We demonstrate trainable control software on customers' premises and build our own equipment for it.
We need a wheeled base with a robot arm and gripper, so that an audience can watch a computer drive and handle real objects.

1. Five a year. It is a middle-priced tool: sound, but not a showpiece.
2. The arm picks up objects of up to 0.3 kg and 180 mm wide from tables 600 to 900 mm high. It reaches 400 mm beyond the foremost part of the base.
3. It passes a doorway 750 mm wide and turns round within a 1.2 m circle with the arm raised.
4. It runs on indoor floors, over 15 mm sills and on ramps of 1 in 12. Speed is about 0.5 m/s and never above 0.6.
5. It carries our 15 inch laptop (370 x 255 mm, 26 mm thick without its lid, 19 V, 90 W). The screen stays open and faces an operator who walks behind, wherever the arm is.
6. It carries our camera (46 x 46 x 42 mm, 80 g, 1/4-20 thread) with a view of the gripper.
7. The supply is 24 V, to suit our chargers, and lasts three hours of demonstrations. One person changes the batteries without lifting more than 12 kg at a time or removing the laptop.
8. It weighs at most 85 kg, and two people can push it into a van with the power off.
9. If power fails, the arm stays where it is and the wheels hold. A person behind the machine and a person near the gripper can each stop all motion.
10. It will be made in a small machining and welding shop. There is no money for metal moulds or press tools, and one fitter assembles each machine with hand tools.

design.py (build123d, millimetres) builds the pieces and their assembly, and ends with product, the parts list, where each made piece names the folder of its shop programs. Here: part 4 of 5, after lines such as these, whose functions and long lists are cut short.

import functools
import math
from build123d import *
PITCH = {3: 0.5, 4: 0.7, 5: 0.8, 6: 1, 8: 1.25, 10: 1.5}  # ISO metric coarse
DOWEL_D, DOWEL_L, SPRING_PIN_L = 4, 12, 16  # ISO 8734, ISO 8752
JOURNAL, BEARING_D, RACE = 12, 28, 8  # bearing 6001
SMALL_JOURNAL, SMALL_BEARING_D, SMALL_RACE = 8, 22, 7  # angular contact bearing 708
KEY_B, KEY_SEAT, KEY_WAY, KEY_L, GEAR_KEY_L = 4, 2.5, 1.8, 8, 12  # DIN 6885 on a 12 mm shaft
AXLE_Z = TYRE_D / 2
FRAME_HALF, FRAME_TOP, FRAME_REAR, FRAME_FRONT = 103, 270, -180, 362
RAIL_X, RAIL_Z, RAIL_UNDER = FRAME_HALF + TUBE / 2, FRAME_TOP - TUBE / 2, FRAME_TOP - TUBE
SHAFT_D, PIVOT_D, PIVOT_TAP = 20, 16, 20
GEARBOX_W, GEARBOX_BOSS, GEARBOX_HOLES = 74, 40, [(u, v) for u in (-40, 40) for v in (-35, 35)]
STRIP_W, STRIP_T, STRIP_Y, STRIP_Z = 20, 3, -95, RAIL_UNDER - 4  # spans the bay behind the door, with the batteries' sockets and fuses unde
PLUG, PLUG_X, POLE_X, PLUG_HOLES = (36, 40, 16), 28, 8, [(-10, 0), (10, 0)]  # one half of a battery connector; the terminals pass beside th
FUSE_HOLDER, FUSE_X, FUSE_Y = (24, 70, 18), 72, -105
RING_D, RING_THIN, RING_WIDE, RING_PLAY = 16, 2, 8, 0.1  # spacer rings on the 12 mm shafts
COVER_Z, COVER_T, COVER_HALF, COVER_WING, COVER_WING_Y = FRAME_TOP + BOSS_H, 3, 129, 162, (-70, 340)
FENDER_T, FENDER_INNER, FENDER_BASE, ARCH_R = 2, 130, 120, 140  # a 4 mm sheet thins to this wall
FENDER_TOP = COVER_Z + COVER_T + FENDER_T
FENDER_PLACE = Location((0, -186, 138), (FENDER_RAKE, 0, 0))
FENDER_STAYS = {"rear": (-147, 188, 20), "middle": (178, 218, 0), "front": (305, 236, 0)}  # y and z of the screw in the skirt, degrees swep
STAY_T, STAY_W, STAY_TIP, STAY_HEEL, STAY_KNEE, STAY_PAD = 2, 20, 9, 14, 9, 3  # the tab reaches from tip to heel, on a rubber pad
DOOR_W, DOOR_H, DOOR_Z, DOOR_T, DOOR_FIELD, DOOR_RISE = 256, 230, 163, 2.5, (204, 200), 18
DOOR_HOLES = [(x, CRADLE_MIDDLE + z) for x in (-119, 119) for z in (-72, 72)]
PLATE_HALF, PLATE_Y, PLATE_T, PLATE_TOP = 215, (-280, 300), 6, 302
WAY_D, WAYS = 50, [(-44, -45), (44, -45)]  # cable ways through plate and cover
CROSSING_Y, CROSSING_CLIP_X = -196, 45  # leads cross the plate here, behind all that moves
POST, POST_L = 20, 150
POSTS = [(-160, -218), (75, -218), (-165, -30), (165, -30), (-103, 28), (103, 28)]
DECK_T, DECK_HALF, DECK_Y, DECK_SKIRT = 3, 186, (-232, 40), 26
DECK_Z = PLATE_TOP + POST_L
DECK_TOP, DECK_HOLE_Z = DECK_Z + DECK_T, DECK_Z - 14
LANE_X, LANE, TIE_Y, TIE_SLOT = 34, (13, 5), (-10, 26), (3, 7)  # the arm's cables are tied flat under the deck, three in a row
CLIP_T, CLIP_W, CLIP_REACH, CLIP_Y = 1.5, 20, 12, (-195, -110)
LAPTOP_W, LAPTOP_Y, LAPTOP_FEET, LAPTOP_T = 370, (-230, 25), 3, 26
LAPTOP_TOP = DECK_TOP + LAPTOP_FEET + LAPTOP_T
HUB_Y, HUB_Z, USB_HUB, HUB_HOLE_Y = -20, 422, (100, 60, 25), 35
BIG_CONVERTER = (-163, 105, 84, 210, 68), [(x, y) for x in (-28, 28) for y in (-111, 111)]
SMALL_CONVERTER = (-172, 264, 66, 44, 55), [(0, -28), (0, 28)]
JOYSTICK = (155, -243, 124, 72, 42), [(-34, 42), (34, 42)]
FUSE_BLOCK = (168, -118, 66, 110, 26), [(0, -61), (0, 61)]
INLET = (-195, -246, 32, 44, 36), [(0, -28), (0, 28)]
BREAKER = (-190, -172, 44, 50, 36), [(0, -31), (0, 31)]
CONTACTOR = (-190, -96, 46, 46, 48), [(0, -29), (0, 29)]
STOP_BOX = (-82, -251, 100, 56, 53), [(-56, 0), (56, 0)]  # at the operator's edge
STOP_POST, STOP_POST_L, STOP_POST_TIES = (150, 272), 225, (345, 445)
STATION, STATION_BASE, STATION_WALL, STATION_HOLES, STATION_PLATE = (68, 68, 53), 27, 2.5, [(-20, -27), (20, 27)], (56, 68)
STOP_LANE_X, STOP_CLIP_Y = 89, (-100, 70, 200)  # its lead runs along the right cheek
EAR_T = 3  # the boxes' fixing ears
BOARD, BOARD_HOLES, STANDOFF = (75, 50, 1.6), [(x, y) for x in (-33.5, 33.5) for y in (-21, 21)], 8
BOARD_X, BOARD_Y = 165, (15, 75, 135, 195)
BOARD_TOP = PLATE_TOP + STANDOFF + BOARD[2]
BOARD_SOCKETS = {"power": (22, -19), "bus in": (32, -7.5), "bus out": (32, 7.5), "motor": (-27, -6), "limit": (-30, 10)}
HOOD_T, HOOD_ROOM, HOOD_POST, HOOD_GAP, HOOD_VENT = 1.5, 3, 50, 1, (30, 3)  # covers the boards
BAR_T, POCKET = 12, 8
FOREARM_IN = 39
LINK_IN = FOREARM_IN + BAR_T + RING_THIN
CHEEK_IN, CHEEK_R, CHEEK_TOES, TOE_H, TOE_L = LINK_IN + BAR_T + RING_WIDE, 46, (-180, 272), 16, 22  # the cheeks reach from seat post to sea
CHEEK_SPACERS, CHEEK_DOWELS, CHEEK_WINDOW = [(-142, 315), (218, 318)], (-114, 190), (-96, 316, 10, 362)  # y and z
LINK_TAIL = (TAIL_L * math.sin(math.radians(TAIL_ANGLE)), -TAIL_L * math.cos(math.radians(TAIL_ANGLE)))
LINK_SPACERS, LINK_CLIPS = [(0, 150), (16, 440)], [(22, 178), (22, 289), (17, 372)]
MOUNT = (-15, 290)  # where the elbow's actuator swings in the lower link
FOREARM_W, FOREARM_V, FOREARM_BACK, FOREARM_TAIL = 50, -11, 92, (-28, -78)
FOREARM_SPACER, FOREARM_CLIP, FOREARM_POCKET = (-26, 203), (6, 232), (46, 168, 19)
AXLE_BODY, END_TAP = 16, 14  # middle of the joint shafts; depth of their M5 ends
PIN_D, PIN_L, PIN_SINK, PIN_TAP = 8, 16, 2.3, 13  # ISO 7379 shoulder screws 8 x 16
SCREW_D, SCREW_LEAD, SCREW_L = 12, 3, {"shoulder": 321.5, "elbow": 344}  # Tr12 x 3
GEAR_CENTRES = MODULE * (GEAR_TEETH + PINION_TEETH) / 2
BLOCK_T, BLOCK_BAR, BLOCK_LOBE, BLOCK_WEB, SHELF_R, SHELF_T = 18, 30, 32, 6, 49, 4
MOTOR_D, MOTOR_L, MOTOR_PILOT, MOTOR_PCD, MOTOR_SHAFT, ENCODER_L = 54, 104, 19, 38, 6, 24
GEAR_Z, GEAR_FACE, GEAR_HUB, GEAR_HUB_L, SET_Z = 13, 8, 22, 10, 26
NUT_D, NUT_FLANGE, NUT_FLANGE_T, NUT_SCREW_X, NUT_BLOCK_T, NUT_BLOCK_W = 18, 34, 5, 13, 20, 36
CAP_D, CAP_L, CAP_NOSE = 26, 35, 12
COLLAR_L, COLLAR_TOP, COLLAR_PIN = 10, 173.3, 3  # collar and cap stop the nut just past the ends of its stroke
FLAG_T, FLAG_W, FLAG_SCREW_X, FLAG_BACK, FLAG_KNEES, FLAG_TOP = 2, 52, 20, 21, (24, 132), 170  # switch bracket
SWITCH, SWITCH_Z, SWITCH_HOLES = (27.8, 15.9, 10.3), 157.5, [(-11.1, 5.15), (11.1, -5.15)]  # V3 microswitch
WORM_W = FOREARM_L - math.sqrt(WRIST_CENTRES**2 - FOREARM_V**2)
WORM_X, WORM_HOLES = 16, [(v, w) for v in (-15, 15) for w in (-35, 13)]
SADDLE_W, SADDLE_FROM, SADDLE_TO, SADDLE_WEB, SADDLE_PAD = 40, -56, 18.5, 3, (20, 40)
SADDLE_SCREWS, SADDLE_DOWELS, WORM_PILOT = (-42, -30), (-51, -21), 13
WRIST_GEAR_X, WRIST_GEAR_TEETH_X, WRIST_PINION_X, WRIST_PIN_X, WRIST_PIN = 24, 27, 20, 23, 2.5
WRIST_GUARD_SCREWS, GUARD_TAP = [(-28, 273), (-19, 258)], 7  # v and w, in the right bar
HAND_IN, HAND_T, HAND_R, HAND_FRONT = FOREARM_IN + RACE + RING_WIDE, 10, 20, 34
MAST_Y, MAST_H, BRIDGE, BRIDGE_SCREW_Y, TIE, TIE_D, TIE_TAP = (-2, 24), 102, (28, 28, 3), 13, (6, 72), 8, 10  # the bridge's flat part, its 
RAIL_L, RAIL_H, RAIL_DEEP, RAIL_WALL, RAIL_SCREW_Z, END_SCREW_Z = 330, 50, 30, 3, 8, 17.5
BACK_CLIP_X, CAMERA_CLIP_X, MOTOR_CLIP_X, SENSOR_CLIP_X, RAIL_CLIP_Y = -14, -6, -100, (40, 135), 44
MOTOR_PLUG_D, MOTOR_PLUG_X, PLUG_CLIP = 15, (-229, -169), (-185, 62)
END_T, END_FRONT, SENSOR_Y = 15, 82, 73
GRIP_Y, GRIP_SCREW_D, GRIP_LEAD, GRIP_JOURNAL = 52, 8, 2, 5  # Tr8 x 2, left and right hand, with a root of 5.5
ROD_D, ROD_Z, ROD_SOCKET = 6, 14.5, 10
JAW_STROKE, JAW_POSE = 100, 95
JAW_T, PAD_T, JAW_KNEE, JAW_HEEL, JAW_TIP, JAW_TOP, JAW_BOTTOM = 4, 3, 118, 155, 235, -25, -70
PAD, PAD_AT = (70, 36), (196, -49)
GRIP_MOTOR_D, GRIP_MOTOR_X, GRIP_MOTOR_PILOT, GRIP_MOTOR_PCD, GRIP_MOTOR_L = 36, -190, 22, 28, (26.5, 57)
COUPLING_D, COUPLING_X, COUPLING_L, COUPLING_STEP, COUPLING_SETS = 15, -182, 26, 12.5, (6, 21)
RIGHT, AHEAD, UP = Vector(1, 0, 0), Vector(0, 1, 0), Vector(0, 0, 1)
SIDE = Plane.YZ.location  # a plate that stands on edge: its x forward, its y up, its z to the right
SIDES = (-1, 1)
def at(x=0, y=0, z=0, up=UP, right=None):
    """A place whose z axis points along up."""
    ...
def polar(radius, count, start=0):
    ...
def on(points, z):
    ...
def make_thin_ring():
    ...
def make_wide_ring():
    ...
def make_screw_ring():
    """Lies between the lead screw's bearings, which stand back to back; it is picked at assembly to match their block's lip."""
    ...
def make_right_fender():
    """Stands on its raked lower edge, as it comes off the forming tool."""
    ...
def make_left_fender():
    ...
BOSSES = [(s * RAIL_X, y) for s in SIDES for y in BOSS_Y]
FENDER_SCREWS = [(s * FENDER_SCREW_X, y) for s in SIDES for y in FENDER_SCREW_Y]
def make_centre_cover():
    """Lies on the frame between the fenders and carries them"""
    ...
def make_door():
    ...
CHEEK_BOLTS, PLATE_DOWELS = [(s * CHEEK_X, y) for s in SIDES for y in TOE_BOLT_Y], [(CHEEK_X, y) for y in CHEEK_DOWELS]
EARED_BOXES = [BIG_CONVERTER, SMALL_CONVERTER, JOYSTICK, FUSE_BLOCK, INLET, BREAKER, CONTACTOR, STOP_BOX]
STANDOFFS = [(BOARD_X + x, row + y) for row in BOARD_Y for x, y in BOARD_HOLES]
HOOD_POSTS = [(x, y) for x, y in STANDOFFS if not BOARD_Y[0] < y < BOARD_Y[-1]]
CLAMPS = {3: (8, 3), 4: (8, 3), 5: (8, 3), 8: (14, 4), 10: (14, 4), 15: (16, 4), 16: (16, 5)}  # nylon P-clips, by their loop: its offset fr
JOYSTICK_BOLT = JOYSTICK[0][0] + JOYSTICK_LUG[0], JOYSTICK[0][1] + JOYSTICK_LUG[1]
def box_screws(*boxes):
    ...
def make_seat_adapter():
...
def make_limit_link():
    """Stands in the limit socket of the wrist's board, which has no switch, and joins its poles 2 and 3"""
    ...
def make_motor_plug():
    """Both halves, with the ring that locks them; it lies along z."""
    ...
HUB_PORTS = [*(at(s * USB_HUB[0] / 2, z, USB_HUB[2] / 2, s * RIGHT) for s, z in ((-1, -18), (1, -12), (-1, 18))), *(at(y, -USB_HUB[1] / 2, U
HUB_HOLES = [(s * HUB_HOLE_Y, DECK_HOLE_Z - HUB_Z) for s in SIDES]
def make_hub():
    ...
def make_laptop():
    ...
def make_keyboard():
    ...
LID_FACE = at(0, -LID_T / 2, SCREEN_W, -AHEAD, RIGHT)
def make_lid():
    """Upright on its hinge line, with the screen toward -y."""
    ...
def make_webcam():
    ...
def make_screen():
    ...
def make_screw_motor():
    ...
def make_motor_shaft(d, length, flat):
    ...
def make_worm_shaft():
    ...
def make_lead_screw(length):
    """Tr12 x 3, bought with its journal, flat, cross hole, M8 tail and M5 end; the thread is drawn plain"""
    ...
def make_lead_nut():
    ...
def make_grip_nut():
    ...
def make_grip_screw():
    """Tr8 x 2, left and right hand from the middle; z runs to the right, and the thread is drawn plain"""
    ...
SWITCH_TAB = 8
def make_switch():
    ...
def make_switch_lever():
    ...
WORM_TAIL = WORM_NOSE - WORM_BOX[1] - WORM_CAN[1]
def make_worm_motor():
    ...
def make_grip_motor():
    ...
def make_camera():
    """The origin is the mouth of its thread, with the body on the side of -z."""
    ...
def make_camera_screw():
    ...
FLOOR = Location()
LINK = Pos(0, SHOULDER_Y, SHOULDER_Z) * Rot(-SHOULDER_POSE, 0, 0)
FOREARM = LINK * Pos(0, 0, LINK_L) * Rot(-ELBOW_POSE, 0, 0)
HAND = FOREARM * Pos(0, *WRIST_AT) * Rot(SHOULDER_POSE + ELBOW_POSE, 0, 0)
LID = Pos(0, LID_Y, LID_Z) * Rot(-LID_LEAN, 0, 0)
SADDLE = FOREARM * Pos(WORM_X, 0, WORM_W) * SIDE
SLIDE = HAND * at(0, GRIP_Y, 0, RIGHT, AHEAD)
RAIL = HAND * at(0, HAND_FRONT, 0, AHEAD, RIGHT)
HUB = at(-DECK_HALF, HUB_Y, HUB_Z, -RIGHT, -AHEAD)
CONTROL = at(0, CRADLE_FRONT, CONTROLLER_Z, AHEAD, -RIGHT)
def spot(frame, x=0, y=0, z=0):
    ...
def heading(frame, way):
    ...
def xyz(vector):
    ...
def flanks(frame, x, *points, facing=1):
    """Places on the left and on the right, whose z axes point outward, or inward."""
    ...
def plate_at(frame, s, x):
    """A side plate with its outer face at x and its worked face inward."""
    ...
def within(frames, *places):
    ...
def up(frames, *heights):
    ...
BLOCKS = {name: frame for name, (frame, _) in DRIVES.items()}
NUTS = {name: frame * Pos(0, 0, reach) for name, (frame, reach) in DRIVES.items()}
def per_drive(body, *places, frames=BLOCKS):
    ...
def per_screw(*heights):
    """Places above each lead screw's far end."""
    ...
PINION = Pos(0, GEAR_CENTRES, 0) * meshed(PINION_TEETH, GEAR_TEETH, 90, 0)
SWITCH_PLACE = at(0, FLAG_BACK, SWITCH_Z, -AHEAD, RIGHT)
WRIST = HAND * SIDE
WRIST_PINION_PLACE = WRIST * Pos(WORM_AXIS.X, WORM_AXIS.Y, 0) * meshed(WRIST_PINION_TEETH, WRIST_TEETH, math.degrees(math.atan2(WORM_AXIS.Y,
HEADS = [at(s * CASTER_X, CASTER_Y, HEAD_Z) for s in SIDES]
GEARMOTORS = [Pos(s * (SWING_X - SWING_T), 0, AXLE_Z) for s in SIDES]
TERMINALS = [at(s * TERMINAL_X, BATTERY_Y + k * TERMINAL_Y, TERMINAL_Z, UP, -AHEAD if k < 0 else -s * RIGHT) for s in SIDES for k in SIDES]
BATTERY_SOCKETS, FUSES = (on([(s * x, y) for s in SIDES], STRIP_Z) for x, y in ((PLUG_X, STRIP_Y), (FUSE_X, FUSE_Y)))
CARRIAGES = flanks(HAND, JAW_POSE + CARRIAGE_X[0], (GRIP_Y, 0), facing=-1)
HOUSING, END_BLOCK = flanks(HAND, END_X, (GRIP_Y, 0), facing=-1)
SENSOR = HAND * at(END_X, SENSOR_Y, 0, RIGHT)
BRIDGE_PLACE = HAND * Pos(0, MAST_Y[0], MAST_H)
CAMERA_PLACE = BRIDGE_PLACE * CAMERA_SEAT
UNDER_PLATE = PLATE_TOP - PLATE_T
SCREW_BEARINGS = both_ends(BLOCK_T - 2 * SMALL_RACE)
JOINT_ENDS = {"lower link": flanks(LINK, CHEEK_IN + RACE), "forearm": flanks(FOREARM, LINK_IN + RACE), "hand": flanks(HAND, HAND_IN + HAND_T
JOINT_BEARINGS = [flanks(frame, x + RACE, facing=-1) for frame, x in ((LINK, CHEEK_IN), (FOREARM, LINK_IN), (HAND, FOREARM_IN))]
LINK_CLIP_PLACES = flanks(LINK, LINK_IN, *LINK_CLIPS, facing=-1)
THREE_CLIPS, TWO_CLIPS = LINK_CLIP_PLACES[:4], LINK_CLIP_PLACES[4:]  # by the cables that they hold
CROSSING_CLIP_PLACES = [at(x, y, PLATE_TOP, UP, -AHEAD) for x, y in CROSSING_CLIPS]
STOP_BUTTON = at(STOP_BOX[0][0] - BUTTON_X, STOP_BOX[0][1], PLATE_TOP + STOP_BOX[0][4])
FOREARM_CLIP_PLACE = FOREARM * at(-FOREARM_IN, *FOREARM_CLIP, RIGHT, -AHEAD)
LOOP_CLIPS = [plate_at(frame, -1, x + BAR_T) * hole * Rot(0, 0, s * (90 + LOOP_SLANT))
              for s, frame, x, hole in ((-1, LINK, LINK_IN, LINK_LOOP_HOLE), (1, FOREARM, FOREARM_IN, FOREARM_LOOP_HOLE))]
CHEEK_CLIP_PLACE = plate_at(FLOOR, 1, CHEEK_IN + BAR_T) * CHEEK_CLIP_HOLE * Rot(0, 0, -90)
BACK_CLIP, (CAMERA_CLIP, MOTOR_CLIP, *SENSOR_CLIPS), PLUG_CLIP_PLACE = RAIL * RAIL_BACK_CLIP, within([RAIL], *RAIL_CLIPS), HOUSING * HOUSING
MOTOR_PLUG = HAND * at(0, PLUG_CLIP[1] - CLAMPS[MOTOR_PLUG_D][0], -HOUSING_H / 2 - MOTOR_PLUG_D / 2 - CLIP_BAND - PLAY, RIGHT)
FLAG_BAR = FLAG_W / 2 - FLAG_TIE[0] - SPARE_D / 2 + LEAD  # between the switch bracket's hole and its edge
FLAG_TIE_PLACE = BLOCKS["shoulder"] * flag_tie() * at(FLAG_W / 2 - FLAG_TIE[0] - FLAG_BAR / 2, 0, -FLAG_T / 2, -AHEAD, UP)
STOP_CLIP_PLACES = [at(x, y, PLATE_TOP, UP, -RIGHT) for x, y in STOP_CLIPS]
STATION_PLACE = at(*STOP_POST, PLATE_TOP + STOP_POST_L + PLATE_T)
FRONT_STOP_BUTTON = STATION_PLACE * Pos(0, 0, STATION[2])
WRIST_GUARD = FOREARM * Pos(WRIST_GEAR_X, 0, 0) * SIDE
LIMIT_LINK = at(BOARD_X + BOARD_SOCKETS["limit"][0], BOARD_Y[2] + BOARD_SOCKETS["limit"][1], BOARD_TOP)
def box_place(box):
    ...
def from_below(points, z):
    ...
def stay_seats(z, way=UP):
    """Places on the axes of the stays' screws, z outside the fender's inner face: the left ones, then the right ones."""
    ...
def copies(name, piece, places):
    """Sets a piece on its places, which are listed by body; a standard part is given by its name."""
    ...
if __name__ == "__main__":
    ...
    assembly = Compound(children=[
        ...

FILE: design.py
        *copies("Battery door", make_door(), {"base": [at(0, FRAME_REAR, DOOR_Z, -AHEAD, RIGHT)]}),  # Battery door
        *copies("Door screw", "ISO7380 M5x8", {"base": [at(x, FRAME_REAR - DOOR_T, z, -AHEAD) for x, z in DOOR_HOLES]}),  # Door screw
        *copies("Centre cover", make_centre_cover(), {"base": [FLOOR]}),  # Centre cover
        *copies("Left fender", make_left_fender(), {"base": [FENDER_PLACE]}),  # Left fender
        *copies("Right fender", make_right_fender(), {"base": [FENDER_PLACE]}),  # Right fender
        *copies("Fender washer", make_washer(*SOFT_WASHER), {"base": on(FENDER_SCREWS, FENDER_TOP) + stay_seats(FENDER_T)}),  # Fender washer
        *copies("Fender screw", "ISO7380 M4x8", {"base": on(FENDER_SCREWS, FENDER_TOP + SOFT_WASHER[2])}),  # Fender screw
        *copies("Fender nut", make_insert(), {"base": from_below(FENDER_SCREWS, COVER_Z)}),  # Fender nut
        *copies("Stay pad", make_washer(*SOFT_WASHER[:2], STAY_PAD), {"base": stay_seats(-STAY_PAD)}),  # Stay pad
        *copies("Stay screw", "ISO7380 M4x12", {"base": stay_seats(FENDER_T + SOFT_WASHER[2])}),  # Stay screw

        *copies("Seat adapter", make_seat_adapter(), {"base": on(BOSSES, COVER_Z)}),  # Seat adapter
        *copies("Base plate", make_base_plate(), {"base": [at(z=UNDER_PLATE)]}),  # Base plate
        *copies("Plate bolt", "ISO4762 M8x35", {"base": on(BOSSES, PLATE_TOP)}),  # Plate bolt
        *copies("Grommet", make_grommet(), {"base": on(WAYS, PLATE_TOP)}),  # Grommet
        *copies("Rack post", make_rack_post(), {"base": on(POSTS, PLATE_TOP + POST_L / 2)}),  # Rack post
        *copies("Post screw", "ISO4762 M5x16", {"base": from_below(POSTS, UNDER_PLATE)}),  # Post screw
        *copies("Deck", make_deck(), {"base": [at(z=DECK_TOP)]}),  # Deck
        *copies("Deck screw", "ISO7380 M5x12", {"base": on(POSTS, DECK_TOP)}),  # Deck screw
        *copies("Deck nut", "CLINCH M4", {"base": [at(s * (DECK_HALF - DECK_T), y, DECK_HOLE_Z, -s * RIGHT) for s, y in DECK_NUTS]}),  # Deck nut
        *copies("Cable tie", make_tie(LANE[0], LANE[1] + DECK_T), {"base": [at(s * LANE_X, y, (DECK_TOP + DECK_Z - LANE[1]) / 2, AHEAD, RIGHT) for s in SIDES for y in TIE_Y]}),  # Cable tie
        *copies("Laptop clip", make_laptop_clip(), {"base": [at(s * DECK_HALF, y, DECK_HOLE_Z, UP, s * RIGHT) for s in SIDES for y in CLIP_Y]}),  # Laptop clip
        *copies("Clip screw", "ISO7380 M4x8", {"base": flanks(FLOOR, DECK_HALF + CLIP_T, *((y, DECK_HOLE_Z) for y in CLIP_Y))}),  # Clip screw
        *copies("Laptop", make_laptop(), {"base": [FLOOR]}),  # Laptop
        *copies("Laptop keyboard", make_keyboard(), {"base": [at(0, KEYBOARD_Y, LAPTOP_TOP - 3)]}),  # Laptop keyboard
        *copies("Laptop lid", make_lid(), {"lid": [LID]}),  # Laptop lid
        *copies("Laptop screen", make_screen(), {"lid": [LID * LID_FACE]}),  # Laptop screen
        *copies("Laptop webcam", make_webcam(), {"lid": [LID * LID_FACE * Pos(0, WEBCAM_W - SCREEN_W, 0)]}),  # Laptop webcam
        *copies("USB hub", make_hub(), {"base": [HUB]}),  # USB hub
        *copies("Hub screw", "ISO4762 M4x30", {"base": within([HUB], *on(HUB_HOLES, USB_HUB[2]))}),  # Hub screw
        *copies("Laptop converter", make_converter("big converter"), {"base": [box_place(BIG_CONVERTER)]}),  # Laptop converter
        *copies("Hub converter", make_converter("small converter"), {"base": [box_place(SMALL_CONVERTER)]}),  # Hub converter
        *copies("Joystick", make_joystick(), {"base": [box_place(JOYSTICK)]}),  # Joystick
        *copies("Joystick knob", make_joystick_knob(), {"base": [box_place(JOYSTICK) * Pos(KNOB_X, 0, 0)]}),  # Joystick knob
        *copies("Joystick bolt", "ISO4017 M8x20", {"base": on([JOYSTICK_BOLT], PLATE_TOP + EAR_T)}),  # Joystick bolt
        *copies("Joystick nut", "ISO10511 M8", {"base": from_below([JOYSTICK_BOLT], UNDER_PLATE)}),  # Joystick nut
        *copies("Fuse block", plate_box("fuse block"), {"base": [box_place(FUSE_BLOCK)]}),  # Fuse block
        *copies("Charging inlet", make_inlet(), {"base": [box_place(INLET)]}),  # Charging inlet
        *copies("Breaker", make_breaker(), {"base": [box_place(BREAKER)]}),  # Breaker
        *copies("Contactor", plate_box("contactor", 14), {"base": [box_place(CONTACTOR)]}),  # Contactor
        *copies("Stop box", make_stop_box(), {"base": [box_place(STOP_BOX)]}),  # Stop box
        *copies("Stop button", make_stop_button(), {"stop button": [STOP_BUTTON]}),  # Stop button
        *copies("Start button", make_start_button(), {"base": [STOP_BUTTON * Pos(2 * BUTTON_X, 0, 0)]}),  # Start button
        *copies("Box screw", "ISO4762 M4x10", {"base": on(box_screws(*EARED_BOXES), PLATE_TOP + EAR_T)}),  # Box screw
        *copies("Stop post", make_stop_post(), {"base": on([STOP_POST], PLATE_TOP + STOP_POST_L / 2)}),  # Stop post
        *copies("Stop post screw", "ISO4762 M6x20", {"base": from_below([STOP_POST], UNDER_PLATE)}),  # Stop post screw
        *copies("Stop plate", make_stop_plate(), {"base": up([STATION_PLACE], -PLATE_T)}),  # Stop plate
        *copies("Stop plate screw", "ISO10642 M6x16", {"base": [STATION_PLACE]}),  # Stop plate screw
        *copies("Front stop box", make_station_base(), {"base": [STATION_PLACE]}),  # Front stop box
        *copies("Front stop screw", "ISO7380 M4x8", {"base": within([STATION_PLACE], *on(STATION_HOLES, STATION_WALL))}),  # Front stop screw
        *copies("Front stop lid", make_station_lid(), {"base": [STATION_PLACE]}),  # Front stop lid
        *copies("Front stop button", make_stop_button(), {"front stop button": [FRONT_STOP_BUTTON]}),  # Front stop button
        *copies("Post tie", make_tie(POST, POST, 4), {"base": [at(*STOP_POST, z, UP, -RIGHT) for z in STOP_POST_TIES]}),  # Post tie
        *copies("Signal clip", make_p_clip(4), {"base": STOP_CLIP_PLACES, "hand": [CAMERA_CLIP]}),  # Signal clip
        *copies("Sensor clip", make_p_clip(3), {"base": [CHEEK_CLIP_PLACE], "hand": SENSOR_CLIPS}),  # Sensor clip
        *copies("Lead clip screw", "ISO7380 M3x8", {"base": up([*STOP_CLIP_PLACES, CHEEK_CLIP_PLACE], 2 * CLIP_BAND)}),  # Lead clip screw
        *copies("Harness clip", make_p_clip(16), {"base": CROSSING_CLIP_PLACES}),  # Harness clip
        *copies("Harness clip screw", "ISO7380 M5x8", {"base": up(CROSSING_CLIP_PLACES, 2 * CLIP_BAND)}),  # Harness clip screw
        *copies("Standoff", make_standoff(STANDOFF), {"base": on(STANDOFFS, PLATE_TOP)}),  # Standoff
        *copies("Servo board", make_servo_board(), {"base": [at(BOARD_X, y, PLATE_TOP + STANDOFF) for y in BOARD_Y]}),  # Servo board
        *copies("Board screw", "ISO4762 M3x6", {"base": on([p for p in STANDOFFS if p not in HOOD_POSTS], BOARD_TOP)}),  # Board screw
        *copies("Limit link", make_limit_link(), {"base": [LIMIT_LINK]}),  # Limit link
        *copies("Hood standoff", make_standoff(HOOD_POST), {"base": on(HOOD_POSTS, BOARD_TOP)}),  # Hood standoff
        *copies("Board hood", make_board_hood(), {"base": [at(BOARD_X, 0, BOARD_TOP + HOOD_POST + HOOD_T)]}),  # Board hood
        *copies("Hood screw", "ISO4762 M3x6", {"base": on(HOOD_POSTS, BOARD_TOP + HOOD_POST + HOOD_T)}),  # Hood screw

        *copies("Left shoulder cheek", make_left_shoulder_cheek(), {"base": [plate_at(FLOOR, -1, CHEEK_IN + BAR_T)]}),  # Left shoulder cheek
        *copies("Right shoulder cheek", make_right_shoulder_cheek(), {"base": [plate_at(FLOOR, 1, CHEEK_IN + BAR_T)]}),  # Right shoulder cheek
        *copies("Cheek spacer", make_cheek_spacer(), {"base": [at(0, y, z, RIGHT) for y, z in CHEEK_SPACERS]}),  # Cheek spacer
        *copies("Dowel", make_rod(DOWEL_D, -DOWEL_L / 2, DOWEL_L / 2), {"base": on(PLATE_DOWELS, PLATE_TOP), "forearm": within([SADDLE], *(at(0, w, SADDLE_H) for w in SADDLE_DOWELS))}),  # Dowel
        *copies("Cheek nut", "CLINCH M6", {"base": from_below(CHEEK_BOLTS, UNDER_PLATE)}),  # Cheek nut
        *copies("Cheek bolt", "ISO4762 M6x30", {"base": on(CHEEK_BOLTS, TOE_TOP)}),  # Cheek bolt
        *copies("Left link plate", make_left_link_plate(), {"lower link": [plate_at(LINK, -1, LINK_IN + BAR_T)]}),  # Left link plate
        *copies("Right link plate", make_right_link_plate(), {"lower link": [plate_at(LINK, 1, LINK_IN + BAR_T)]}),  # Right link plate
        *copies("Link spacer", make_link_spacer(), {"lower link": [LINK * at(0, v, w, RIGHT) for v, w in LINK_SPACERS]}),  # Link spacer
        *copies("Left forearm bar", make_left_forearm_bar(), {"forearm": [plate_at(FOREARM, -1, FOREARM_IN + BAR_T)]}),  # Left forearm bar
        *copies("Right forearm bar", make_right_forearm_bar(), {"forearm": [plate_at(FOREARM, 1, FOREARM_IN + BAR_T)]}),  # Right forearm bar
        *copies("Forearm spacer", make_forearm_spacer(), {"forearm": [FOREARM * at(0, *FOREARM_SPACER, RIGHT)]}),  # Forearm spacer
        *copies("Spacer screw", "ISO4762 M6x20", {"base": flanks(FLOOR, CHEEK_IN + BAR_T, *CHEEK_SPACERS), "lower link": flanks(LINK, LINK_IN + BAR_T, *LINK_SPACERS), "forearm": flanks(FOREARM, FOREARM_IN + BAR_T, FOREARM_SPACER)}),  # Spacer screw
        *copies("Shoulder shaft", make_shoulder_shaft(), {"lower link": [LINK * SIDE]}),  # Shoulder shaft
        *copies("Elbow shaft", make_elbow_shaft(), {"forearm": [FOREARM * SIDE]}),  # Elbow shaft
        *copies("Wrist shaft", make_wrist_shaft(), {"hand": [WRIST]}),  # Wrist shaft
        *copies("Joint bearing", make_outer_ring(6001), dict(zip(("base", "lower link", "forearm"), JOINT_BEARINGS))),  # Joint bearing
        *copies("Joint bearing race", make_inner_ring(6001), dict(zip(JOINT_ENDS, JOINT_BEARINGS))),  # Joint bearing race
        *copies("Thin ring", make_thin_ring(), {"forearm": flanks(FOREARM, FOREARM_IN + BAR_T)}),  # Thin ring
        *copies("Wide ring", make_wide_ring(), {"{side} fork": up(HEADS, -RING_WIDE), "lower link": flanks(LINK, LINK_IN + BAR_T), "hand": flanks(HAND, FOREARM_IN + RACE)}),  # Wide ring
        *copies("Shaft washer", make_washer(*SHAFT_WASHER), JOINT_ENDS),  # Shaft washer
        *copies("Shaft screw", "ISO4762 M5x12", {body: up(ends, SHAFT_WASHER[2]) for body, ends in JOINT_ENDS.items()}),  # Shaft screw
        *copies("Trunnion bush", make_bush(PIN_D), {"base": flanks(FLOOR, CHEEK_IN, CHEEK_STAND, facing=-1), "lower link": flanks(LINK, LINK_IN, LINK_TAIL, MOUNT, facing=-1), "forearm": flanks(FOREARM, FOREARM_IN, FOREARM_TAIL, facing=-1)}),  # Trunnion bush
        *copies("Cable clip", make_p_clip(10), {"lower link": THREE_CLIPS, "forearm": [FOREARM_CLIP_PLACE]}),  # Cable clip
        *copies("Small cable clip", make_p_clip(8), {"lower link": TWO_CLIPS, "hand": [BACK_CLIP]}),  # Small cable clip
        *copies("Cable clip screw", "ISO7380 M4x10", {"lower link": up(LINK_CLIP_PLACES, 2 * CLIP_BAND), "forearm": up([FOREARM_CLIP_PLACE], 2 * CLIP_BAND)}),  # Cable clip screw
        *copies("Loop clip", make_p_clip(10), {"lower link": LOOP_CLIPS[:1], "forearm": LOOP_CLIPS[1:]}),  # Loop clip
        *copies("Loop clip screw", "ISO7380 M4x10", {"lower link": up(LOOP_CLIPS[:1], 2 * CLIP_BAND), "forearm": up(LOOP_CLIPS[1:], 2 * CLIP_BAND)}),  # Loop clip screw

        *copies("Shoulder swing block", make_shoulder_swing_block(), {"shoulder block": [BLOCKS["shoulder"]]}),  # Shoulder swing block
        *copies("Swing block", make_swing_block(), {"elbow block": [BLOCKS["elbow"]]}),  # Swing block
        *copies("Block pin", make_shoulder_screw(PIN_D), {f"{name} block": within([BLOCKS[name]], *trunnions(reach - PIN_SINK)) for name, reach in BLOCK_HALF.items()}),  # Block pin
        *copies("Screw bearing", make_outer_ring(708), per_drive("block", *SCREW_BEARINGS)),  # Screw bearing
        *copies("Screw bearing race", make_inner_ring(708), per_drive("screw", *SCREW_BEARINGS)),  # Screw bearing race
        *copies("Screw ring", make_screw_ring(), per_drive("screw", at(z=SMALL_RACE - BLOCK_T / 2))),  # Screw ring
        *copies("Screw motor", make_screw_motor(), per_drive("block", at(0, GEAR_CENTRES, MOTOR_FACE))),  # Screw motor
        *copies("Screw motor shaft", make_motor_shaft(MOTOR_SHAFT, MOTOR_SHAFT_L, FLAT), per_drive("pinion", PINION * Pos(0, 0, MOTOR_FACE))),  # Screw motor shaft
        *copies("Motor screw", "ISO7380 M4x12", per_drive("block", *on(MOTOR_SCREWS, BLOCK_T / 2))),  # Motor screw
        *copies("Screw pinion", make_screw_pinion(), per_drive("pinion", PINION)),  # Screw pinion
        *copies("Pinion set screw", "ISO4026 M3x5", per_drive("pinion", PINION * at(MOTOR_SHAFT / 2 - FLAT + 5, 0, SET_Z, RIGHT))),  # Pinion set screw
        *copies("Screw gear", make_screw_gear(), per_drive("screw", FLOOR)),  # Screw gear
        *copies("Gear set screw", "ISO4026 M4x8", per_drive("screw", at(SMALL_JOURNAL / 2 - FLAT + 8, 0, SET_Z, RIGHT))),  # Gear set screw
        *copies("Mesh guard", make_mesh_guard(), per_drive("block", FLOOR)),  # Mesh guard
        *copies("Mesh guard screw", "ISO4762 M3x30", per_drive("block", *on(GUARD_SCREWS, GUARD_TOP))),  # Mesh guard screw
        *copies("Shoulder lead screw", make_lead_screw(SCREW_L["shoulder"]), {"shoulder screw": [BLOCKS["shoulder"]]}),  # Shoulder lead screw
        *copies("Lead screw", make_lead_screw(SCREW_L["elbow"]), {"elbow screw": [BLOCKS["elbow"]]}),  # Lead screw
        *copies("Stop collar", make_stop_collar(), per_drive("screw", at(z=COLLAR_TOP - COLLAR_L))),  # Stop collar
        *copies("Collar pin", make_spring_pin(COLLAR_PIN), per_drive("screw", at(0, 0, COLLAR_TOP - COLLAR_L / 2, RIGHT, UP))),  # Collar pin
        *copies("Tail washer", make_washer(*TAIL_WASHER), per_drive("screw", at(z=-BLOCK_T / 2, up=-UP))),  # Tail washer
        *copies("Tail nut", "ISO10511 M8", per_drive("screw", at(z=-BLOCK_T / 2 - TAIL_WASHER[2], up=-UP))),  # Tail nut
        *copies("Screw cap", make_screw_cap(), per_screw(0)),  # Screw cap
        *copies("Cap screw", "ISO4762 M5x45", per_screw(CAP_L)),  # Cap screw
        *copies("Shoulder nut block", make_shoulder_nut_block(), {"shoulder nut": [NUTS["shoulder"]]}),  # Shoulder nut block
        *copies("Elbow nut block", make_elbow_nut_block(), {"elbow nut": [NUTS["elbow"]]}),  # Elbow nut block
        *copies("Lead screw nut", make_lead_nut(), per_drive("nut", at(z=NUT_BLOCK_T / 2), frames=NUTS)),  # Lead screw nut
        *copies("Flange screw", "ISO4762 M4x12", per_drive("nut", *on(NUT_SCREWS, NUT_BLOCK_T / 2 + NUT_FLANGE_T), frames=NUTS)),  # Flange screw
        *copies("Nut pin", make_shoulder_screw(PIN_D), {"shoulder nut": flanks(LINK, WIDE_HALF - PIN_SINK, LINK_TAIL), "elbow nut": flanks(FOREARM, NARROW_HALF - PIN_SINK, FOREARM_TAIL)}),  # Nut pin
        *copies("Switch bracket", make_switch_bracket(), per_drive("block", FLOOR)),  # Switch bracket
        *copies("Bracket screw", "ISO7380 M4x8", per_drive("block", *up(FLAG_SCREWS, FLAG_T))),  # Bracket screw
        *copies("Bracket tie", make_tie(FLAG_T, FLAG_BAR, 3, SMALL_TIE_W), {"shoulder block": [FLAG_TIE_PLACE]}),  # Bracket tie
        *copies("Home switch", make_switch(), per_drive("block", SWITCH_PLACE)),  # Home switch
        *copies("Home switch lever", make_switch_lever(), per_drive("switch", SWITCH_PLACE)),  # Home switch lever
        *copies("Switch screw", "ISO7380 M3x20", per_drive("block", *within([SWITCH_PLACE], *on(SWITCH_HOLES, SWITCH[2])))),  # Switch screw
        *copies("Switch nut", "ISO10511 M3", per_drive("block", *within([SWITCH_PLACE], *from_below(SWITCH_HOLES, -FLAG_T)))),  # Switch nut

        *copies("Wrist saddle", make_wrist_saddle(), {"forearm": [SADDLE]}),  # Wrist saddle
        *copies("Saddle screw", "ISO4762 M5x20", {"forearm": [FOREARM * at(FOREARM_IN + BAR_T, v, w, RIGHT) for v, w in SADDLE_HOLES]}),  # Saddle screw
        *copies("Wrist motor", make_worm_motor(), {"forearm": [SADDLE]}),  # Wrist motor
        *copies("Wrist motor shaft", make_worm_shaft(), {"wrist pinion": up([WRIST_PINION_PLACE], WORM_X)}),  # Wrist motor shaft
        *copies("Wrist motor screw", "ISO4762 M4x10", {"forearm": within([SADDLE], *on(WORM_HOLES, SADDLE_WEB))}),  # Wrist motor screw
        *copies("Wrist pinion", make_wrist_pinion(), {"wrist pinion": [WRIST_PINION_PLACE]}),  # Wrist pinion
        *copies("Pinion pin", make_spring_pin(WRIST_PIN), {"wrist pinion": [WRIST_PINION_PLACE * at(0, 0, WRIST_PIN_X, RIGHT, AHEAD)]}),  # Pinion pin
        *copies("Wrist gear", make_wrist_gear(), {"hand": [WRIST]}),  # Wrist gear
        *copies("Wrist key", make_key(KEY_B, KEY_L), {"hand": [WRIST * place for place, _ in WRIST_KEYS[:2]]}),  # Wrist key
        *copies("Gear key", make_key(KEY_B, GEAR_KEY_L), {"hand": [WRIST * WRIST_KEYS[2][0]]}),  # Gear key
        *copies("Wrist guard", make_wrist_guard(), {"forearm": [WRIST_GUARD]}),  # Wrist guard
        *copies("Wrist guard screw", "ISO4762 M3x20", {"forearm": within([WRIST_GUARD], *from_below(WRIST_GUARD_SCREWS, 0))}),  # Wrist guard screw
        *copies("Wrist cheek", make_wrist_cheek(), {"hand": up([WRIST], -HAND_IN - HAND_T, HAND_IN)}),  # Wrist cheek
        *copies("Tie rod", make_tie_rod(), {"hand": [HAND * at(0, *TIE, RIGHT)]}),  # Tie rod
        *copies("Tie screw", "ISO4762 M4x16", {"hand": flanks(HAND, HAND_IN + HAND_T, TIE)}),  # Tie screw
        *copies("Camera bridge", make_bridge(), {"hand": [BRIDGE_PLACE]}),  # Camera bridge
        *copies("Bridge screw", "ISO4762 M4x12", {"hand": [HAND * at(s * HAND_X, BRIDGE_SCREW_Y, MAST_H + BRIDGE[2]) for s in SIDES]}),  # Bridge screw
        *copies("Camera", make_camera(), {"hand": [CAMERA_PLACE]}),  # Camera
        *copies("Camera screw", make_camera_screw(), {"hand": up([CAMERA_PLACE], BRIDGE[2])}),  # Camera screw

        *copies("Gripper rail", make_gripper_rail(), {"hand": [RAIL]}),  # Gripper rail
        *copies("Rail screw", "ISO7380 M4x12", {"hand": within([RAIL], *on(RAIL_HOLES[:4], RAIL_WALL))}),  # Rail screw
        *copies("End screw", "ISO4762 M4x12", {"hand": within([RAIL], *from_below(RAIL_HOLES[4:], 0))}),  # End screw

        *copies("End block", make_end_block(), {"hand": [END_BLOCK]}),  # End block
        *copies("End bush", make_bush(GRIP_JOURNAL), {"hand": [END_BLOCK]}),  # End bush
        *copies("Jaw sensor", make_rod(8, -SENSOR_PROUD, SENSOR_L), {"hand": [SENSOR]}),  # Jaw sensor
        *copies("Sensor nut", "ISO4035 M8x1", {"hand": up([SENSOR], END_T)}),  # Sensor nut
        *copies("Motor housing", make_motor_housing(), {"hand": [HOUSING]}),  # Motor housing
        *copies("Gripper motor", make_grip_motor(), {"hand": up([SLIDE], GRIP_MOTOR_X)}),  # Gripper motor
        *copies("Gripper motor shaft", make_motor_shaft(SMALL_JOURNAL, GRIP_SHAFT_L, 2 * FLAT), {"gripper screw": up([SLIDE], GRIP_MOTOR_X)}),  # Gripper motor shaft
        *copies("Gripper motor screw", "ISO4762 M3x12", {"hand": within([SLIDE], *on(GRIP_MOTOR_SCREWS, GRIP_MOTOR_X + HOUSING_WEB))}),  # Gripper motor screw
        *copies("Coupling", make_coupling(), {"gripper screw": up([SLIDE], COUPLING_X)}),  # Coupling
        *copies("Coupling set screw", "ISO4026 M3x5", {"gripper screw": [SLIDE * at(r + 5, 0, COUPLING_X + z, RIGHT) for r, z in zip((SMALL_JOURNAL / 2 - 2 * FLAT, GRIP_JOURNAL / 2 - FLAT), COUPLING_SETS)]}),  # Coupling set screw
        *copies("Gripper screw", make_grip_screw(), {"gripper screw": [SLIDE]}),  # Gripper screw
        *copies("Thrust collar", make_thrust_collar(), {"gripper screw": up([SLIDE], THRUST_X)}),  # Thrust collar
        *copies("Guide rod", make_rod(ROD_D, -END_X - ROD_SOCKET, END_X + ROD_SOCKET), {"hand": within([SLIDE], *on(RODS, 0))}),  # Guide rod
        *copies("Carriage", make_carriage(), {"{side} jaw": CARRIAGES}),  # Carriage
        *copies("Gripper nut", make_grip_nut(), {"{side} jaw": CARRIAGES}),  # Gripper nut
        *copies("Gripper nut screw", "ISO4762 M3x12", {"{side} jaw": within(CARRIAGES, *on(CARRIAGE_NUT_SCREWS, GRIP_NUT[1]))}),  # Gripper nut screw
        *copies("Left jaw", make_left_jaw(), {"left jaw": [HAND * Pos(-JAW_POSE, 0, 0)]}),  # Left jaw
        *copies("Right jaw", make_right_jaw(), {"right jaw": [HAND * Pos(JAW_POSE, 0, 0)]}),  # Right jaw
        *copies("Jaw screw", "ISO4762 M4x12", {"{side} jaw": within(CARRIAGES, *up(CARRIAGE_JAW_SCREWS, JAW_T))}),  # Jaw screw
        *copies("Jaw pad", make_jaw_pad(), {"{side} jaw": flanks(HAND, JAW_POSE, PAD_AT)}),  # Jaw pad
        *copies("Back clip screw", "ISO7380 M4x6", {"hand": up([BACK_CLIP], 2 * CLIP_BAND)}),  # Back clip screw
        *copies("Motor lead clip", make_p_clip(5), {"hand": [MOTOR_CLIP]}),  # Motor lead clip
        *copies("Rail clip screw", "ISO7380 M3x5", {"hand": up([CAMERA_CLIP, MOTOR_CLIP, *SENSOR_CLIPS], 2 * CLIP_BAND)}),  # Rail clip screw
        *copies("Motor coupling", make_motor_plug(), {"hand": [MOTOR_PLUG]}),  # Motor coupling
        *copies("Coupling clip", make_p_clip(MOTOR_PLUG_D), {"hand": [PLUG_CLIP_PLACE]}),  # Coupling clip
        *copies("Coupling clip screw", "ISO7380 M4x10", {"hand": up([PLUG_CLIP_PLACE], 2 * CLIP_BAND)}),  # Coupling clip screw
    ])

    # ============================================================ cables but for the loops on the arm
    # Battery rail, 24 V: two 12 V 35 Ah batteries, 6 mm2 leads and a 40 A breaker, which is the main switch.
    #   Each battery keeps its own leads, 50 A fuse and plug, which lie just behind the door; a link between the two sockets puts them in series.
    #   With both plugs drawn and the fuses' ties and the strap opened, the batteries slide out one by one.
    #   Neither pole is tied to the frame, as on any power chair, so that one chafed lead makes no short.
    # Charging, 29.4 V 8 A at most: the inlet's own 10 A fuse, on the battery side of the breaker, so that the robot charges switched off.
    # Live bank of the fuse block, 24 V behind the breaker: the 19 V 8 A converter (laptop), the 12 V 4 A converter (hub, which gives the camera 5 V),
    #   the logic of the four servo boards (17 to 72 V, 0.1 A each), which keep their counts through a stop, and the stop circuit (0.2 A), behind one 2 A fuse.
    # Stop circuit: the inlet's inhibit contact, both stop buttons' normally closed contacts in series, the start button beside the contactor's own auxiliary contact, the coil.
    #   A stop or a charger's plug drops the contactor, and it stays out until start is pressed.
    # Switched bank, 24 V behind the contactor: the drive controller (40 A fuse, two 6 mm2 leads) and the four boards' bridges (7.5 A each, clamped at 33 V).
    #   Each board's lead has three cores: switched, live and negative.
    # Wheel motors (14 A, 38 A peak), their brakes (0.3 A, closed without power, opened by hand with the levers) and encoders: the drive controller,
    #   one cable each, 2 x 2.5 and 6 x 0.25 mm2.
    # Shoulder and elbow motors (3.7 A, 6 A peak) with absolute encoders, which need no homing: boards 1 and 4, six cores.
    #   Their limit switches, normally closed, two cores: an open one blocks the bridge toward that end, whatever the processor does.
    # Wrist motor (0.8 A) with absolute encoder: board 3; a link closes its limit input, so that its bridge drives both ways.
    # Gripper motor (1.5 A) with encoder, and the jaw sensor (12 V, three cores): board 2.
    # Signals: laptop to hub by USB; hub to the controller by RS-232, to the boards by RS-485, to the camera by USB; joystick to the controller.
    def way(body, frame, *points):
        return [(body, spot(frame, *p)) for p in points]

    def base(*points):
        return way("base", FLOOR, *points)

    def lead(d, *legs, finish="black rubber"):
        """A cable along straight legs; its corners are drawn tight on the base, and wide on the arm. Corners on no body lie in a free loop."""
        (bodies, points), through = zip(*sum(legs, [])), []
        spans = [b - a for a, b in zip(points, points[1:])]
        turns = [0, *(math.tan(math.radians(a.get_angle(b)) / 2) for a, b in zip(spans, spans[1:])), 0]
        room = [span.length / max(a + b, 1e-6) for span, a, b in zip(spans, turns, turns[1:])]
        runs = [0, *(turn * min(a, b, max(3 * d + 1, TIGHT_BEND) if body == "base" else WIDE_BEND) for body, turn, a, b in zip(bodies[1:], turns[1:], room, room[1:])), 0]
        for k, span in enumerate(spans):
            ahead = span.normalized()
            through.append([bodies[k], xyz(points[k] + ahead * runs[k]), xyz(ahead)])
            if span.length - runs[k] - runs[k + 1] > 1 or k == len(spans) - 1:
                through.append([bodies[k + 1], xyz(points[k + 1] - ahead * runs[k + 1]), xyz(ahead)])
        return {"d": d, "finish": finish, "through": [point for point in through if point[0]]}

    def strand(x, v, middle):
        """One cable of a bundle, which keeps its place beside the bundle's middle line through every bend."""
        spans, aside, points = [(b - a).normalized() for (_, a), (_, b) in zip(middle, middle[1:])], heading(LINK, (x, v, 0)), []
        for (body, point), before, after in zip(middle, spans[:1] + spans, spans + spans[-1:]):
            shift = aside - before * aside.dot(before + after) / before.dot(before + after)
            aside = shift - after * shift.dot(after)
            points.append((body, point + shift))
        return points

    def rise(point, z):
        return base(point, (*point[:2], z))

    def fall(point, z):
        return rise(point, z)[::-1]

    def arch(start, z, end):
        return rise(start, z) + fall(end, z)

    def port(name, k):
        ((x, y, _, _, height), _), ports = PORTS[name]
        return x + ports[k][0], y + ports[k][1], PLATE_TOP + height + SOCKET_H

    def socket(n, name):
        return BOARD_X + BOARD_SOCKETS[name][0], BOARD_Y[n - 1] + BOARD_SOCKETS[name][1], BOARD_TOP + 1

    def pole(k, sign, y):
        """On the line of a battery connector's plus (1) or minus (-1) pole, y ahead of its socket's middle."""
        return tuple(spot(BATTERY_SOCKETS[k], -sign * POLE_X, y, -PLUG[2] / 2))

    def fuse(k, *ys):
        return way("base", FUSES[k], *((0, y, -FUSE_HOLDER[2] / 2) for y in ys))

    def clipped(body, place, loop, *runs):
        """Points on the line through a clip."""
        return way(body, place, *((CLAMPS[loop][0], run, loop / 2 + CLIP_BAND) for run in runs))

    def control(k):
        return tuple(spot(CONTROL, *CONTROLLER_PORTS[k]) + UP * SOCKET_H)

    def hub(k, out):
        return way("base", HUB * HUB_PORTS[k], (0, 0, SOCKET_H), (0, 0, SOCKET_H + out))

    def stop_port(k, z):
        x, y, height = spot(box_place(STOP_BOX), *STOP_PORTS[k])
        return base((x, y + SOCKET_H, height)) + rise((x, y + SOCKET_H + 12, height), z)

    def terminal(k, run):
        """From a battery terminal along its lug."""
        return way("base", TERMINALS[k], *((x, 0, LUG_BARREL / 2) for x in (LUG_L, run)))

    def fused(k, reach):
        """From a fuse round into its plug."""
        return fuse(k, -FUSE_HOLDER[1] / 2, STRIP_Y - FUSE_Y + PLUG_TAIL - reach) + base(pole(k, 1, PLUG_TAIL - reach), pole(k, 1, PLUG_TAIL))

    def under_plug(k, z):
        """Off the rear battery, and up into a plug in a loop that lets it be drawn."""
        x, y, _ = turn = pole(k, -1, PLUG_TAIL - 19)
        return base((x, -42, z), (x, -76, 214), (x, -120, 196), (x, y, 196), turn, pole(k, -1, PLUG_TAIL))

    def to_controller(x, y, z, k):
        """Down a way, over the cross shaft and into a socket of the controller."""
        low = (RAIL_Z + SHAFT_D / 2 + COVER_Z) / 2
        return base((x, y, z), (x, y, low)) + fall(control(k), low)

    def to_wheel_motor(k, s, side):
        """Round the front of the cradle's wall and back to the gearmotor."""
        x, y, z = spot(WHEEL_MOTOR_SOCKET, z=SOCKET_H)
        top, front = z + 28, control(k)[1]
        return rise(control(k), AXLE_Z + top) + way(f"{side} swing arm", GEARMOTORS[k], (s * x, front, top), (s * x, y, top), (s * x, y, z))

    def crossing(k, left, right):
        """Along the plate through both clips, in one of the bundle's six places."""
        y, z = CROSSING_BUNDLE[k]
        return [(x, CROSSING_Y + y, PLATE_TOP + CLIP_BAND + 8 + z) for x in (left, right)]

    def cross(k, start, left_z, left, right, right_z, end):
        down, rising = crossing(k, left, right)
        return arch(start, left_z, down) + arch(rising, right_z, end)

    def from_motor_socket(n, z, y, top):
        """Back under the hood, and up behind it."""
        start = socket(n, "motor")
        return rise(start, z) + rise((start[0], y, z), top)

    def from_limit_socket(n, z, y, top):
        start = socket(n, "limit")
        return rise(start, z) + base((start[0] + 11, start[1] - 8, z)) + rise((start[0] + 11, y, z), top)

    def lane(x, y):
        """Under the deck, and forward through its ties."""
        return base((x, y, LANE_Z), (x, DECK_Y[1] + 18, LANE_Z))

    def first_clip(s):
        """Behind the shoulder shaft with slack for its whole range, and up through a link plate's lowest clip."""
        x, (v, w) = s * (LINK_IN - CLIP_BAND - 5), LINK_CLIPS[0]
        return way("lower link", LINK, (s * LANE_X, -52, 24), (s * LANE_X, -52, 90), *((x, v + CLAMPS[10][0], w + run) for run in (-53, 20)))

    def upper_clips(x):
        """One stands beside the elbow's gear, and keeps the cables 19 mm from its teeth."""
        return way("lower link", LINK, *((x, v + CLAMPS[10][0], w + run) for v, w in LINK_CLIPS[1:] for run in (-16, 5, 30)))

    def round_wrist(x, v):
        """Behind the wrist's shaft, into a free loop over it."""
        return way("forearm", FOREARM, (x, v, 278), (x, v, 291)) + way(None, FOREARM, (x, v, 340))

    def down_rail(ahead):
        """Out of the wrist's loop, down through the clip on the rail's back."""
        x, y, _ = BACK_LINE + AHEAD * ahead
        return round_wrist(x - ahead / 2, -44 - 1.3 * ahead) + way(None, HAND, (x, y, 45)) + way("hand", HAND, *((x, y, z) for z in (10, -20, -42)))

    TIGHT_BEND, WIDE_BEND, RED = 16, 32, "red rubber"
    CROSSING_BUNDLE = polar(3.5, 3, 90) + polar(5.8, 3, 30)
    STOP_LINE, COIL, BUS = crossing(3, spot(box_place(STOP_BOX), *STOP_PORTS[2]).X, STOP_LANE_X), crossing(5, -141, 100), crossing(4, -80, 74)
    PLUG_TAIL, SOCKET_TAIL, POST_LEAD_X = -1.5 * PLUG[1], PLUG[1] / 2, STOP_POST[0] - POST / 2 - 2
    STOP_LANE = [point for place in STOP_CLIP_PLACES for point in clipped("base", place, 4, 30, -30)]
    STOP_LANE_Z = STOP_LANE[0][1].Z
    LANE_Z, LAPTOP_PORT_Z = DECK_Z - LANE[1] / 2, LAPTOP_TOP - LAPTOP_T / 2
    FOREARM_LINE = CLIP_BAND + 5 - FOREARM_IN, FOREARM_CLIP[0] - CLAMPS[10][0]
    TO_HAND = (first_clip(-1) + upper_clips(CLIP_BAND + 5 - LINK_IN) + way("lower link", LINK, (-38, -42, 401)) + clipped("lower link", LOOP_CLIPS[0], 10, 5, -5, -32)
               + way("lower link", LINK, (-92, -34, 500)) + way(None, FOREARM, (-92, -34, 30)) + clipped(None, LOOP_CLIPS[1], 10, 40) + clipped("forearm", LOOP_CLIPS[1], 10, 8, -5, -32)
               + way("forearm", FOREARM, (*FOREARM_LINE, 172), (*FOREARM_LINE, FOREARM_CLIP[1] + 22)))
    BACK_LINE = spot(HAND.inverse() * BACK_CLIP, CLAMPS[8][0], 0, 4 + CLIP_BAND)
    SWITCH_Y, LIMIT_LINE = FLAG_BACK - SWITCH[2] / 2, clipped("base", CHEEK_CLIP_PLACE, 3, -20, 22)
    cables = [
        # the front battery's leads, the rear one's, the series link, charging inlet, breaker and contactor
        lead(6, terminal(1, 48), base((-30, 36, 222)), fuse(0, 70, FUSE_HOLDER[1] / 2), finish=RED), lead(6, fused(0, 21), finish=RED),
        lead(6, terminal(3, 48), base((30, 36, 222)), under_plug(0, 222)),
        lead(6, terminal(2, 50), fuse(1, 60, FUSE_HOLDER[1] / 2), finish=RED), lead(6, fused(1, 29), finish=RED),
        lead(6, terminal(0, 46), base((-40, -12, 214)), under_plug(1, 214)),
        lead(6, base(*(pole(k, sign, SOCKET_TAIL + y) for k, sign, y in ((0, -1, 0), (0, -1, 21), (1, 1, 21), (1, 1, 0)))), finish=RED),
        lead(6, base(pole(0, 1, SOCKET_TAIL), pole(0, 1, SOCKET_TAIL + 20), (-48, -42, 336), (-120, -42, 336), (-120, -138, 364)), fall(port("breaker", 0), 364), finish=RED),
        lead(6, base(pole(1, -1, SOCKET_TAIL)), rise(pole(1, -1, SOCKET_TAIL + 19), 328), base((112, -86, 328), (112, -163, 356)), fall(port("fuse block", 0), 356)),
        lead(4, arch(port("inlet", 0), 360, port("breaker", 1)), finish=RED),
        lead(6, arch(port("breaker", 2), 378, port("contactor", 0)), finish=RED),
        lead(6, cross(0, port("contactor", 1), 384, -112, 96, 368, port("fuse block", 1)), finish=RED),
        lead(6, cross(1, port("breaker", 3), 364, -138, 120, 356, port("fuse block", 3)), finish=RED),
        # stop circuit; its first lead also holds the charger's return
        lead(4, arch(port("inlet", 1), 358, (COIL[0][0], -238, COIL[0][2])), base(*COIL), arch((138, -180, COIL[1][2]), 384, port("fuse block", 4))),
        lead(4, stop_port(0, 370), base((-146, -246, 370)), fall(port("inlet", 2), 370)),
        lead(4, stop_port(1, 396), fall(port("contactor", 2), 396)),
        lead(4, stop_port(2, 342)[:1], base((*STOP_LINE[0][:2], 342), *STOP_LINE, (STOP_LANE_X, -162, STOP_LANE_Z)), STOP_LANE, base((STOP_LANE_X, STOP_POST[1], STOP_LANE_Z)),
             rise((POST_LEAD_X, STOP_POST[1], STOP_LANE_Z), 472), way("base", STATION_PLACE * GLAND, (POST_LEAD_X - STOP_POST[0], -42, GLAND_L + 16), (0, 0, GLAND_L + 16), (0, 0, GLAND_L))),
        # converters, laptop and hub
        lead(4, cross(2, port("big converter", 0), 392, -124, 110, 378, port("fuse block", 2))),
        lead(4, arch(port("big converter", 2), 392, port("small converter", 0))),
        lead(4, rise(port("big converter", 1), 392), base((-173, 56, 392), (-173, 56, LAPTOP_PORT_Z), (-173, LAPTOP_Y[1], LAPTOP_PORT_Z))),
        lead(4, hub(0, 180), fall(port("small converter", 1), 404)),
        lead(4, hub(2, 34), base((-155, 70, LAPTOP_PORT_Z), (-155, LAPTOP_Y[1], LAPTOP_PORT_Z))),
        # drive controller: plus, minus, joystick, serial line and wheel motors
        lead(6, rise(port("fuse block", 5), 354), to_controller(44, -46, 354, 3), finish=RED),
        lead(6, rise(port("fuse block", 8), 354), to_controller(34, -34, 354, 4)),
        lead(4, rise(port("joystick", 0), 402), fall((104, -100, 340), 402), to_controller(56, -56, 340, 2)),
        lead(4, hub(4, 26), base((-150, -58, 352)), to_controller(-32, -58, 352, 5)),
        lead(8, to_wheel_motor(0, -1, "left")), lead(8, to_wheel_motor(1, 1, "right")),
        # the servo boards' supply and bus
        *(lead(4, rise(port("fuse block", k), z), base((socket(n, "power")[0], -44, z)), fall(socket(n, "power"), z)) for n, k, z in ((1, 10, 346), (2, 7, 350.4), (3, 9, 354.8), (4, 6, 359.2))),
        lead(3, hub(3, 12), fall(BUS[0], 374), arch(BUS[1], 392, (178, -125, 338)), base((178, -46, 338)), fall(socket(1, "bus in"), 338)),
        *(lead(3, arch(socket(n, "bus out"), 336, socket(n + 1, "bus in"))) for n in (1, 2, 3)),
        # shoulder and elbow with their switches, wrist, gripper with its sensor, camera
        lead(5, from_motor_socket(1, 336, -54, 414), base((52, -180, 414)), way("shoulder block", BLOCKS["shoulder"], *((x, GEAR_CENTRES, MOTOR_FACE - MOTOR_L - ENCODER_L / 2) for x in (-52, 9 - MOTOR_D / 2)))),
        lead(3, from_limit_socket(1, 330, *tuple(LIMIT_LINE[0][1])[1:]), LIMIT_LINE, way("shoulder block", FLAG_TIE_PLACE, (6, 72, -16), *((FLAG_T / 2 + 1.5, 0, z) for z in (-20, -2, 48))),
             way("shoulder block", BLOCKS["shoulder"], (40, SWITCH_Y + 14, 126), (40, SWITCH_Y, SWITCH_Z - 1.5), (SWITCH[0] / 2 + SWITCH_TAB, SWITCH_Y, SWITCH_Z - 1.5))),
        lead(5, from_motor_socket(4, 356, -31, LANE_Z), lane(LANE_X + 4, -31), strand(2.5, 0, first_clip(1)),
             way("elbow block", BLOCKS["elbow"], (49, GEAR_CENTRES, -40), (MOTOR_D / 2, GEAR_CENTRES, -40))),
        lead(3, from_limit_socket(4, 338, -35, LANE_Z), lane(LANE_X, -35), strand(0, -3.3, first_clip(1)), upper_clips(LINK_IN - CLIP_BAND - 1.5),
             way("elbow block", BLOCKS["elbow"], (36, SWITCH_Y, 128), (36, SWITCH_Y, SWITCH_Z - 1.5), (SWITCH[0] / 2 + SWITCH_TAB, SWITCH_Y, SWITCH_Z - 1.5))),
        lead(5, from_motor_socket(3, 349, -39, LANE_Z), lane(LANE_X - 4, -39), strand(-2.5, 0, first_clip(1)), upper_clips(LINK_IN - CLIP_BAND - 5.5), way("lower link", LINK, (30, 38, 428), (28, 38, 490)),
             way("forearm", FOREARM, (24, 44, 40), (0, 0, 110), (0, 0, WORM_W + WORM_TAIL))),
        lead(1.2, way("base", LIMIT_LINK, *((0, LINK_PITCH / 2 + s * y, z) for s in SIDES for y, z in ((LINK_PITCH / 2, LINK_PLUG[2]), (LINK_PITCH / 2, 12), (6, 16), (6, 25))[::-s]))),
        lead(5, from_motor_socket(2, 342, -44, LANE_Z), lane(4 - LANE_X, -44), strand(2.5, 0, TO_HAND), down_rail(-1.5), clipped("hand", MOTOR_CLIP, 5, 20, -24),
             way("hand", MOTOR_PLUG, (0, 0, MOTOR_PLUG_X[1] + 16), (0, 0, MOTOR_PLUG_X[1]))),
        lead(3, way("hand", MOTOR_PLUG, (0, 0, MOTOR_PLUG_X[0]), (0, 0, MOTOR_PLUG_X[0] - 14)),
             way("hand", HAND, (-244, GRIP_Y - 24, -16), (-258, GRIP_Y - 24, 30), (-264, GRIP_Y, 30), (-264, GRIP_Y, GRIP_MOTOR_D / 2))),
        lead(3, from_limit_socket(2, 334, -48, LANE_Z), lane(-LANE_X, -48), strand(0, -3.3, TO_HAND), down_rail(2.5), clipped("hand", SENSOR_CLIPS[0], 3, -28), clipped("hand", SENSOR_CLIPS[1], 3, 73),
             way("hand", HAND, (SENSOR_CLIP_X[1] + 73, SENSOR_Y, 0), (END_X + SENSOR_L, SENSOR_Y, 0))),
        lead(4, hub(1, 18), base((-150, -94, 410), (-110, -44, LANE_Z)), lane(-LANE_X - 4, -44), strand(-2.5, 0, TO_HAND), round_wrist(-35, -46), way(None, HAND, (-34, 20, 33)),
             clipped("hand", CAMERA_CLIP, 4, 26, 4, -4, -20), way("hand", CAMERA_PLACE, *((-CAMERA_CLIP_X - 20, 22, z) for z in (20, 0)))),
    ]

    # ============================================================ pieces
    def made(material, finish, *names):
        return {name: {"folder": name.lower().replace(" ", "_"), "material": material, "finish": finish} for name in names}

    def thread(male, size, place, length, pitch=None):
        return {"male": male, "d": size, "pitch": pitch or PITCH[size], "from": xyz(place.position), "to": xyz(spot(place, z=-length))}

    def nuts(size, places, depth):
        return [thread(False, size, place, depth) for place in places]

    def unit(name, parts):
        """The pieces of one bought unit: their material, finish, grams and threads."""
        return {piece: {"bought": name, "material": material, "finish": finish, "grams": grams, **({"threads": sum(threads, [])} if threads else {})}
                for piece, (material, finish, grams, *threads) in parts.items()}

    def gearmotor(side, s):
        name = f"{side}-hand wheelchair gear motor 24 V 250 W, 150 rpm, 16 N m, with spring-applied 30 N m brake, latching freewheel lever and encoder"
        return unit(name, {f"{side.title()} gearmotor": ("aluminium", "black paint", 4200, nuts(6, [at(0, u, v, s * RIGHT) for u, v in GEARBOX_HOLES], GEARBOX_TAP)),
                           f"{side.title()} gearmotor shaft": ("steel", "steel", 210, nuts(8, [at(z=AXLE_END)], AXLE_TAP)), f"{side.title()} gearmotor lever": ("steel", "zinc steel", 35)})

    def small_wheel(name, d, w, tyre, hub):
        return unit(f"wheelchair wheel {d} x {w}, solid grey tyre, ball bearings for an 8 mm axle",
                    {f"{name} sleeve": ("steel", "zinc steel", 27), f"{name} hub": ("PA6", "black plastic", hub), f"{name} tyre": ("rubber", TYRE_GREY, tyre)})

    def shoulder_screw(d, grams, *names):
        length, size, thread_l, *_ = SHOULDER_SCREWS[d]
        return unit(f"shoulder screw {d} x {length}, M{size}, ISO 7379", {name: ("steel", "blackened steel", grams, [thread(True, size, FLOOR, thread_l)]) for name in names})

    def bush(name, d, grams, kind="composite", material="steel strip with bronze and PTFE lining", finish="tin-plated steel"):
        length, flange, wall = BUSHES[d]
        return unit(f"flanged {kind} bush {d} x {d + 2 * wall:g} x {length}, flange {flange} x {wall}", {name: (material, finish, grams)})

    def standoff(name, height, grams):
        return unit(f"male-female hexagon standoff M3 x {height} + {PLATE_T}", {name: ("brass", "brass", grams, [thread(True, 3, FLOOR, PLATE_T)], nuts(3, [at(z=height)], PLATE_T))})

    def clip(name, loop, grams):
        return unit(f"nylon cable clamp for a {loop} mm bundle, M{CLAMPS[loop][1]}", {name: ("PA6", "black plastic", grams)})

    def lead_screw(name, grams):
        return "steel", "blackened steel", grams, [thread(True, 8, at(z=-BLOCK_T / 2), SCREW_TAIL - BLOCK_T / 2)], nuts(5, [at(z=SCREW_L[name])], END_TAP)

    TYRE_GREY, FRAME_BLACK = "#8c8c86 rubber", "black paint"
    STAYS = [f"{side} {name} stay" for side in ("Left", "Right") for name in FENDER_STAYS]
    pieces = {
        **made("mild steel S235", FRAME_BLACK, "Cradle floor", "Cradle wall", "Side rail", "Rear member", "Front member", "Member cap", "Seat boss", "Spring perch",
               "Perch gusset", "Pivot sleeve", "Beam sleeve", "Caster beam", "Head tube", "Fork crown", "Fork leg", "Socket strip", *STAYS),
        **made("structural steel S355", FRAME_BLACK, "Cross shaft", "Beam pin", "Swing plate", "Spring lug"),
